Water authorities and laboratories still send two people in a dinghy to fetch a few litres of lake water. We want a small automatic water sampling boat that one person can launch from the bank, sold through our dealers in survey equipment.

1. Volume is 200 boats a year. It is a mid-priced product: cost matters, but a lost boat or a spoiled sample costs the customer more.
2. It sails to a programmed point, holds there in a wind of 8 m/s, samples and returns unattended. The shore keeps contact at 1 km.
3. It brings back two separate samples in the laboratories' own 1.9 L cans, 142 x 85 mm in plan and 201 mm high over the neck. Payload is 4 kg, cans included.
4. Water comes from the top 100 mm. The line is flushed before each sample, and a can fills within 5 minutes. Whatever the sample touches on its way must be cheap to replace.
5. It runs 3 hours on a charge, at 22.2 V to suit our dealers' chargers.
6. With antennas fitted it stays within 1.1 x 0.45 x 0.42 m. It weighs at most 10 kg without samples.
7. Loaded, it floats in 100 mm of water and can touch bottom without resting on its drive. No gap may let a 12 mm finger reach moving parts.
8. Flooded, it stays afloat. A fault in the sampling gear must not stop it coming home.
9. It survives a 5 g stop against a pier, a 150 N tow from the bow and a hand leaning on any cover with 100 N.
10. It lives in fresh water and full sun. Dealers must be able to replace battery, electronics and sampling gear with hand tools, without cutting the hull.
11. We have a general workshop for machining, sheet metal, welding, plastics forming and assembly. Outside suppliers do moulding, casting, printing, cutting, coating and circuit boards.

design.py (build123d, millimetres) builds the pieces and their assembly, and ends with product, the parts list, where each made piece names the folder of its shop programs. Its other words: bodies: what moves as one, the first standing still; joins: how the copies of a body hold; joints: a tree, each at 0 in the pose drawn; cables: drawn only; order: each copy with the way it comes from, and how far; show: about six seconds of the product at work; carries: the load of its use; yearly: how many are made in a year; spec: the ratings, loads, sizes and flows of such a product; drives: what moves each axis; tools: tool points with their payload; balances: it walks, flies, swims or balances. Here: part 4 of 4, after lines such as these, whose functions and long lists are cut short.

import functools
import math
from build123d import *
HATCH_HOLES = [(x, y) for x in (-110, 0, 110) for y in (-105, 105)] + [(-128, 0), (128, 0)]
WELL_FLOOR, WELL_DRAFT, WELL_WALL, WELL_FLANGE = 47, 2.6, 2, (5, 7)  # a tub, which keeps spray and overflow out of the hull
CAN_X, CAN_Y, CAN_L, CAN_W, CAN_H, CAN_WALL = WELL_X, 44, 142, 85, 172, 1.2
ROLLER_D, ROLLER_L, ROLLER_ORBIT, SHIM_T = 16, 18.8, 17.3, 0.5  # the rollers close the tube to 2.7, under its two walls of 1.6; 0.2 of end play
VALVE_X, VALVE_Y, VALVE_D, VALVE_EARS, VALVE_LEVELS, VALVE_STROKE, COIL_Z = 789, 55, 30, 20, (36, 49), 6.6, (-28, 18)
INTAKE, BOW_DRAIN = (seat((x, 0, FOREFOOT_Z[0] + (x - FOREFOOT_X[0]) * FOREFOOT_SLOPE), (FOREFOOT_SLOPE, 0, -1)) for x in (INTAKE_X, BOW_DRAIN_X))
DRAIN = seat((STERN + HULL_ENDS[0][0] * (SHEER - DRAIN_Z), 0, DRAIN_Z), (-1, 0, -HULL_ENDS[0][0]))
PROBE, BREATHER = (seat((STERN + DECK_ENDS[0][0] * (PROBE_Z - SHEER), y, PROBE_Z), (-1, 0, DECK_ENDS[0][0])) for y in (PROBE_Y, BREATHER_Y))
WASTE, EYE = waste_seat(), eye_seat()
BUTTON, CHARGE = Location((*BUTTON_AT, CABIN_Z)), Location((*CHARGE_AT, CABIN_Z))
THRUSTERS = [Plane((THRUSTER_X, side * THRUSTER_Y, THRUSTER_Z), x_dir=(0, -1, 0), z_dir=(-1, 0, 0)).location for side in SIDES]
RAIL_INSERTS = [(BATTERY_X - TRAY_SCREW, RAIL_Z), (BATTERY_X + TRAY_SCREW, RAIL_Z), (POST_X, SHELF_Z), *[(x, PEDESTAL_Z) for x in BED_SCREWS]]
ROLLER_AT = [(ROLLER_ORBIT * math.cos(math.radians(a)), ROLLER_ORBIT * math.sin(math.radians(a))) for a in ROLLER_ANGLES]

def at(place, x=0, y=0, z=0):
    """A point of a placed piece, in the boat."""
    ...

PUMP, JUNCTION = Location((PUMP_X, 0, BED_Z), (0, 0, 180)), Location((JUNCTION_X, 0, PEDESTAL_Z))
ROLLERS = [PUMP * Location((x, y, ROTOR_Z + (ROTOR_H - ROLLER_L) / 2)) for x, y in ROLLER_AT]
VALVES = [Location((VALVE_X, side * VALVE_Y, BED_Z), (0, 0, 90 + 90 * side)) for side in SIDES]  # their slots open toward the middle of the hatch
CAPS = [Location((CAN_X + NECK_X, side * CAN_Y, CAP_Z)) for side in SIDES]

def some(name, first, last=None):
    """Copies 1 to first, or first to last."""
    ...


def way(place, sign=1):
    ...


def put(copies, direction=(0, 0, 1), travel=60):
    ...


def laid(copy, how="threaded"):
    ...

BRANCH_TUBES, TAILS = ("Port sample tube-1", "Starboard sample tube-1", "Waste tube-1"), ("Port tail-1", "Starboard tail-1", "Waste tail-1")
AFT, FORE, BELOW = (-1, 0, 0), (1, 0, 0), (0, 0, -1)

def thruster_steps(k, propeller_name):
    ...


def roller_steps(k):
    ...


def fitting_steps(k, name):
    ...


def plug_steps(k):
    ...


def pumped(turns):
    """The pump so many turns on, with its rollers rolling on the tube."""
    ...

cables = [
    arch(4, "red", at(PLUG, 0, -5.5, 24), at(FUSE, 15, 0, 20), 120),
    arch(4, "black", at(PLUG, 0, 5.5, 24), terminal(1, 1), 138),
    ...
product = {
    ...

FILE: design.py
    "bodies": {
        "boat": ["Hull-1"],
        "port propeller": ["Motor rotor-1", "Drive pin-1", "Port propeller-1", "Propeller washer-1", "Propeller nut-1"],
        "starboard propeller": ["Motor rotor-2", "Drive pin-2", "Starboard propeller-1", "Propeller washer-2", "Propeller nut-2"],
        "pump rotor": ["Pump motor shaft-1", "Pump rotor-1", "Set screw-1", *some("Roller pin", 3), *some("Shim", 6), *some("Bearing inner", 6), *some("Bearing spacer", 3), "Journal inner-1"],
        **{f"roller {k}": [f"Pump roller-{k}", *some("Bearing outer", 2 * k - 1, 2 * k)] for k in (1, 2, 3)},
        "port plunger": ["Valve plunger-1"],
        "starboard plunger": ["Valve plunger-2"],
        "button": ["Power button-1"],
    },
    "joins": [
        *[[copy, "Hull-1", "glue"] for copy in ("Deck-1", "Fender-1", "Aft bulkhead-1", "Fore bulkhead-1", *some("Floor rail", 2), *some("Drain socket", 2), "Well drain-1")],
        # the roof gaskets are self-adhesive on both faces, which keeps the plates in place while a thruster is off
        *[[f"Roof gasket-{k}", copy, "glue"] for k in (1, 2) for copy in ("Hull-1", f"Backing plate-{k}")],
        *[[copy, "Deck-1", "glue"] for copy in ("Fender-1", "Can well-1", "Rear frame-1", "Round frame-1", "Eye plate-1", "Rear gasket-1", "Round gasket-1", *some("Pod pad", 2))],
        *[[copy, "Can well-1", "glue"] for copy in some("Can grip", 4)],
        ["Sump gasket-1", "Well drain-1", "glue"],
        *[[copy, "Aft bulkhead-1", "glue"] for copy in (*some("Conduit", 2), *some("Foam block", 2), *some("Side foam", 2))],
        *[[copy, "Fore bulkhead-1", "glue"] for copy in (*some("Conduit", 2), *some("Foam block", 3))],
        *[[f"Side foam-{k}", f"Backing plate-{k}", "glue"] for k in (1, 2)],
        # modules, fuse holders, the autopilot, the leak probes and the socket's clip stand on foam tape, from which they peel off
        *[[copy, "Radio shelf-1", "glue"] for copy in ("Radio-1", "Modem-1", "Satellite receiver-1", "Autopilot-1", "Navigation converter-1", "Charge diode-1")],
        *[[copy, "Power shelf-1", "glue"] for copy in some("Branch fuse", 2)],
        *[[copy, "Hull-1", "glue"] for copy in some("Leak sensor", 2)],
        ["Socket clip-1", "Pump cover-1", "glue"],
        ["Socket clip-1", "Sampler socket-1", "clamp"],
        ["Loom plug-1", "Sampler socket-1", "press"],  # held by its seal and latch
        *[[f"Satellite antenna-{k}", f"Pod pad-{k}", "glue"] for k in (1, 2)],
        ["Battery pad-1", "Battery tray-1", "glue"],
        *[[strap_copy, copy, "tie"] for strap_copy in some("Battery strap", 2) for copy in ("Battery-1", "Battery tray-1")],  # closed by hook and loop
        *[[copy, "Battery-1", "press"] for copy in ("Battery plug-1", "Charge plug-1")],  # held by their sprung contacts
        # the inserts are knurled, and melted in with an iron
        *[[copy, f"Floor rail-{1 + k // len(RAIL_INSERTS)}", "press"] for k, copy in enumerate(some("Insert", 10))],
        *[[copy, "Rear frame-1" if k < len(HATCH_HOLES) else "Round frame-1", "press"] for k, copy in enumerate(some("Frame insert", 14))],
        *[[f"Drive pin-{k}", f"Motor rotor-{k}", "press"] for k in (1, 2)],
        *[[copy, "Pump rotor-1", "press"] for copy in some("Roller pin", 3)],
        ["Journal inner-1", "Pump rotor-1", "press"],
        ["Shaft seal-1", "Pump housing-1", "press"],
        *[[copy, f"Pump roller-{1 + k // 2}", "press"] for k, copy in enumerate(some("Bearing outer", 6))],
        ["Charge cap-1", "Charge socket-1", "press"],
        ["Probe cap-1", "Deck socket-1", "press"],
        *[[copy, "Can well-1", "rests"] for copy in some("Sample can", 2)],
        *[[tube, fitting, "press"] for tube, fittings in (
            ("Suction tube-1", ("Intake fitting-1", "Flow meter-1")), ("Pump tube-1", ("Flow meter-1", "Hose cross-1")),
            *[(tube, ("Hose cross-1", joiner_copy)) for tube, joiner_copy in zip(BRANCH_TUBES, some("Hose joiner", 3))],
            *zip(TAILS, zip(some("Hose joiner", 3), ("Hose outlet-1", "Hose outlet-2", "Waste outlet-1"))),
            ("Can hose-1", ("Hose outlet-1", "Cap elbow-1")), ("Can hose-2", ("Hose outlet-2", "Cap elbow-2"))) for fitting in fittings],
        *[[copy, tube, "clamp"] for copy, tube in zip(some("Tube clip", 12), ["Suction tube-1", *TAILS, "Pump tube-1", *BRANCH_TUBES, *TAILS, "Suction tube-1"])],
        *[[copy, tube, "clamp"] for copy, tube in zip(some("Snap clip", 4), [*BRANCH_TUBES, "Pump tube-1"])],
        *[[copy, tube, "clamp"] for copy, tube in zip(some("Hose clip", 4), 2 * some("Can hose", 2))],
    ],
    "joints": [
        # ahead is positive: the propellers turn outward, in opposite hands
        {"name": "port propeller", "type": "hinge", "on": "boat", "moves": "port propeller", "at": list(at(THRUSTERS[0])), "axis": list(AFT)},
        {"name": "starboard propeller", "type": "hinge", "on": "boat", "moves": "starboard propeller", "at": list(at(THRUSTERS[1])), "axis": list(FORE)},
        {"name": "pump", "type": "hinge", "on": "boat", "moves": "pump rotor", "at": list(at(PUMP)), "axis": [0, 0, 1]},
        *[{"name": f"roller {k}", "type": "hinge", "on": "pump rotor", "moves": f"roller {k}", "at": list(at(place)), "axis": list(BELOW)} for k, place in enumerate(ROLLERS, 1)],  # the tube turns them
        # at rest both cans are shut and the line rinses overboard; a valve that pulls in shuts the waste tube and opens its can
        *[{"name": f"{side} valve", "type": "slide", "on": "boat", "moves": f"{side} plunger", "at": list(at(place)), "axis": list(BELOW), "range": [0, VALVE_STROKE]}
          for side, place in zip(("port", "starboard"), VALVES)],
        {"name": "button", "type": "slide", "on": "boat", "moves": "button", "at": list(at(BUTTON, z=2)), "axis": list(BELOW), "range": [0, 2.5]},
    ],
    "drives": [
        # 0.03 N m an ampere, 8 A in running water; each propeller takes about 0.13 N m and gives about 24 N at 6,000 rpm
        *[{"joint": f"{side} propeller", "by": [f"Motor stator-{k}", f"Motor rotor-{k}"], "rated": 0.25, "peak": 0.38, "speed": 36000, "brake": False} for k, side in ((1, "port"), (2, "starboard"))],
        # the stepper pulls out at 0.5 N m up to 150 rpm on an empty pack, against the 0.3 N m that the head takes
        {"joint": "pump", "by": ["Pump motor stator-1", "Pump motor shaft-1"], "rated": 0.5, "peak": 0.6, "speed": 900, "brake": False},
        *[{"joint": f"{side} valve", "by": [f"Valve body-{k}", f"Valve plunger-{k}"], "rated": 14, "peak": 20, "speed": 60, "brake": False} for k, side in ((1, "port"), (2, "starboard"))],
    ],
    "tools": [{"on": "Can well-1", "at": [CAN_X, 0, WELL_FLOOR + CAN_H / 2], "payload_kg": 4}],
    "balances": True,  # it floats: the water stands at 66 beside the propellers with empty cans, and at 70 with full ones
    "cables": cables,
    "order": [
        {"put": ["Hull-1"]},
        put(some("Floor rail", 2), travel=120), put(some("Insert", 10), travel=20), put(some("Roof gasket", 2)), put(some("Backing plate", 2)),
        put("Well drain-1", travel=20), put("Sump gasket-1", travel=20), put("Drain socket-1", way(DRAIN, -1), 20), put("Drain socket-2", way(BOW_DRAIN, -1), 20),
        put(["Aft bulkhead-1", "Fore bulkhead-1"], travel=120), put(some("Foam block", 3), travel=120), put(some("Conduit", 2), AFT, 200),
        *fitting_steps(1, "Intake fitting-1"), put("Intake strainer-1", way(INTAKE), 15), *[step for k in (1, 2, 3) for step in plug_steps(k)],
        *thruster_steps(1, "Port propeller-1"), *thruster_steps(2, "Starboard propeller-1"), put(some("Cable gland", 2), travel=20),
        put("Battery tray-1", travel=170), put(some("Plate screw", 4), travel=40), put("Battery pad-1", travel=170),
        put(["Control shelf-1", "Power shelf-1"], travel=40), put(some("Plate screw", 5, 8), travel=40), put(some("Side foam", 2), travel=120), put(some("Leak sensor", 2), travel=100),
        *[roller_steps(k) for k in (1, 2, 3)],
        {"group": "rotor", "steps": [{"put": ["Pump rotor-1"]}, *[step for k, (x, y) in enumerate(ROLLER_AT, 1) for step in (
            put(f"@roller {k}", (-x / ROLLER_ORBIT, -y / ROLLER_ORBIT, 0), 25), put(some("Shim", 2 * k - 1, 2 * k), (-x / ROLLER_ORBIT, -y / ROLLER_ORBIT, 0), 20), put(f"Roller pin-{k}", travel=25))],
            put(["Journal inner-1", "Journal outer-1"], travel=10)]},
        {"group": "pump", "steps": [
            {"put": ["Pump housing-1"]}, put(["Pump motor cap-1", "Pump motor stator-1", "Pump motor shaft-1"], BELOW, 40), put(some("Pump motor screw", 4), travel=40),
            put("Shaft seal-1", travel=30), put("@rotor", travel=40), put("Set screw-1", FORE, 50)]},
        {"group": "sampler", "steps": [
            {"put": ["Pump bed-1"]}, put("Junction box-1", BELOW, 20), put(some("Valve screw", 2), travel=20), put(["Valve body-1", "Valve plunger-1"]), put(["Valve body-2", "Valve plunger-2"]),
            put(some("Valve screw", 3, 6), travel=50), put("@pump", travel=70), put(some("Pump screw", 2), travel=40)]},
        put("@sampler", travel=140), put(some("Bed screw", 4), travel=60),
        put("Flow meter-1", travel=60), laid("Suction tube-1"), *[laid(f"Tube clip-{k}", "opened") for k in (1, 12)],
        {"group": "rear frame", "steps": [{"put": ["Rear frame-1"]}, put(some("Frame insert", 8), travel=15)]},
        {"group": "round frame", "steps": [{"put": ["Round frame-1"]}, put(some("Frame insert", 9, 14), travel=15)]},
        {"group": "well", "steps": [{"put": ["Can well-1"]}, put(some("Can grip", 4), travel=80)]},
        {"group": "deck", "steps": [
            {"put": ["Deck-1"]}, put("@rear frame", BELOW, 100), put("@round frame", BELOW, 100), put("@well", BELOW, 100),
            *fitting_steps(2, "Hose outlet-1"), *fitting_steps(3, "Hose outlet-2"), *fitting_steps(4, "Waste outlet-1"), *fitting_steps(5, "Breather-1"),
            *[laid(copy) for copy in TAILS], put(some("Hose joiner", 3), FORE, 20), *[laid(f"Tube clip-{k}", "opened") for k in (2, 3, 4, 9, 10, 11)],
            put(some("Antenna socket", 3), BELOW, 30), put(some("Antenna nut", 3), travel=20),
            put(["Power switch-1", "Power button-1"]), put("Power switch nut-1", BELOW, 50),
            put("Charge socket-1", travel=30), put("Deck socket nut-1", BELOW, 30), put("Deck socket-1", way(PROBE), 30), put("Deck socket nut-2", way(PROBE, -1), 25),
            put(some("Cable dome", 2), travel=30), put(some("Dome nut", 2), BELOW, 20), put(some("Pod pad", 2), travel=20), put(some("Satellite antenna", 2), travel=30),
            put("Eye plate-1", way(EYE, -1), 20), put("Bow eye-1", way(EYE), 30), put("Eye nut-1", way(EYE, -1), 20)]},
        put("@deck", travel=200), laid("Fender-1", "wound"),
        put("Sump screw-1", travel=160),
        # all that follows goes in through the hatches, and comes out that way for service
        laid("Pump tube-1"), put("Pump cover-1", travel=80), put(some("Cover screw", 2), travel=80), put("Hose cross-1", AFT, 20), *[laid(copy) for copy in BRANCH_TUBES],
        *[laid(copy, "opened") for copy in (*some("Tube clip", 5, 8), *some("Snap clip", 4))],
        put("Socket clip-1", travel=60), put("Sampler socket-1", travel=60), {"put": ["Loom plug-1"], "path": [[-12, 0, 0], [0, 0, 60]]},
        {"group": "control box", "steps": [
            {"put": ["Control box-1"]}, put(some("Cable gland", 3, 4), FORE, 15), put(some("Cable gland", 5, 6), AFT, 15), put(some("Gland nut", 2), AFT, 12), put(some("Gland nut", 3, 4), FORE, 12),
            put("Sampler board-1", travel=40), put(some("Tapping screw", 9, 12), travel=40), put("Lid seal-1", travel=10)]},
        {"put": ["@control box"], "path": [[0, 0, 30], [0, -30, 0], [0, 0, 100]]}, put(some("Device screw", 10, 13), travel=120),
        {"put": ["Box lid-1"], "path": [[0, 0, 10], [0, -30, 0], [0, 0, 90]]}, put(some("Valve screw", 7, 10), travel=90),
        put(["Bus block-1", "Main relay-1", "Main fuse-1", *some("Branch fuse", 2)], travel=120), {"put": some("Speed controller", 2), "path": [[0, 0, 45], [0, 20, 0], [0, 0, 80]]}, put(some("Device screw", 9), travel=120),
        {"group": "radios", "steps": [{"put": ["Radio shelf-1"]}, put(["Radio-1", "Modem-1", "Satellite receiver-1", "Autopilot-1", "Navigation converter-1", "Charge diode-1"], travel=20)]},
        {"put": ["@radios"], "path": [[0, 0, 44], [-90, 0, 0], [0, 10, 0], [0, 0, 80]]}, put(some("Post screw", 2), travel=120),
        put("Battery-1", travel=170), *[laid(copy, "tied") for copy in some("Battery strap", 2)], put(["Battery plug-1", "Charge plug-1"], travel=110),
        put(["Rear gasket-1", "Round gasket-1"], travel=20), put(some("Hatch spacer", 14), travel=10), put(["Rear hatch-1", "Round hatch-1"], travel=30), put(some("Hatch screw", 14), travel=30),
        put(some("Whip", 3), travel=20), put("Charge cap-1", travel=20), put("Probe cap-1", way(PROBE), 20),
        *[step for k in (1, 2) for step in (
            {"group": f"can {k}", "steps": [{"put": [f"Sample can-{k}"]}, put(f"Can cap-{k}", travel=25), put(f"Cap elbow-{k}", travel=15)]}, put(f"@can {k}", travel=160), laid(f"Can hose-{k}"))],
        *[laid(copy, "opened") for copy in some("Hose clip", 4)],
    ],
    "show": [
        {"move": {"button": 2.5}, "seconds": 0.3},
        {"move": {"port propeller": 1440, "starboard propeller": 1440}, "seconds": 1.5, "steady": True},  # out to the sampling point
        {"move": {"port propeller": 2160, "starboard propeller": 720}, "seconds": 0.8, "steady": True},  # turn on the spot
        {"move": pumped(1), "seconds": 0.8, "steady": True},  # rinse
        {"move": {"port valve": VALVE_STROKE}, "seconds": 0.2},
        {"move": pumped(2), "seconds": 0.8, "steady": True},  # fill the port can
        {"move": {"port valve": 0, "starboard valve": VALVE_STROKE}, "seconds": 0.2},
        {"move": pumped(3), "seconds": 0.8, "steady": True},  # fill the starboard can
        {"move": {"starboard valve": 0}, "seconds": 0.2},
        {"move": {"port propeller": 3240, "starboard propeller": 1800}, "seconds": 1, "steady": True},  # home
    ],
    "carries": [{"on": ["Can well-1"], "newtons": 40}],
    "spec": {
        "size": [1000, 400, 370],
        "grams": 10000,
        "volts": 22.2,
        "run_hours": 3,
        "flows": [*[{"of": "water", "bar": 0.5, "in": list(at(INTAKE, z=1)), "out": list(at(cap, z=-6)), "open": {f"{side} valve": VALVE_STROKE}, "shut": {f"{side} valve": 0}, "bore": 4}
                    for side, cap in zip(("port", "starboard"), CAPS)],
                  {"of": "water", "bar": 0.5, "in": list(at(INTAKE, z=1)), "out": list(at(WASTE, z=2)), "open": {"port valve": 0}, "shut": {"port valve": VALVE_STROKE}, "bore": 4}],
        "loads": [{"on": "Bow eye-1", "newtons": 150, "way": [1, 0, 0]}, {"joint": "pump", "newton_metres": 0.3},
                  {"joint": "port propeller", "newton_metres": 0.25}, {"joint": "starboard propeller", "newton_metres": 0.25}],
    },
}
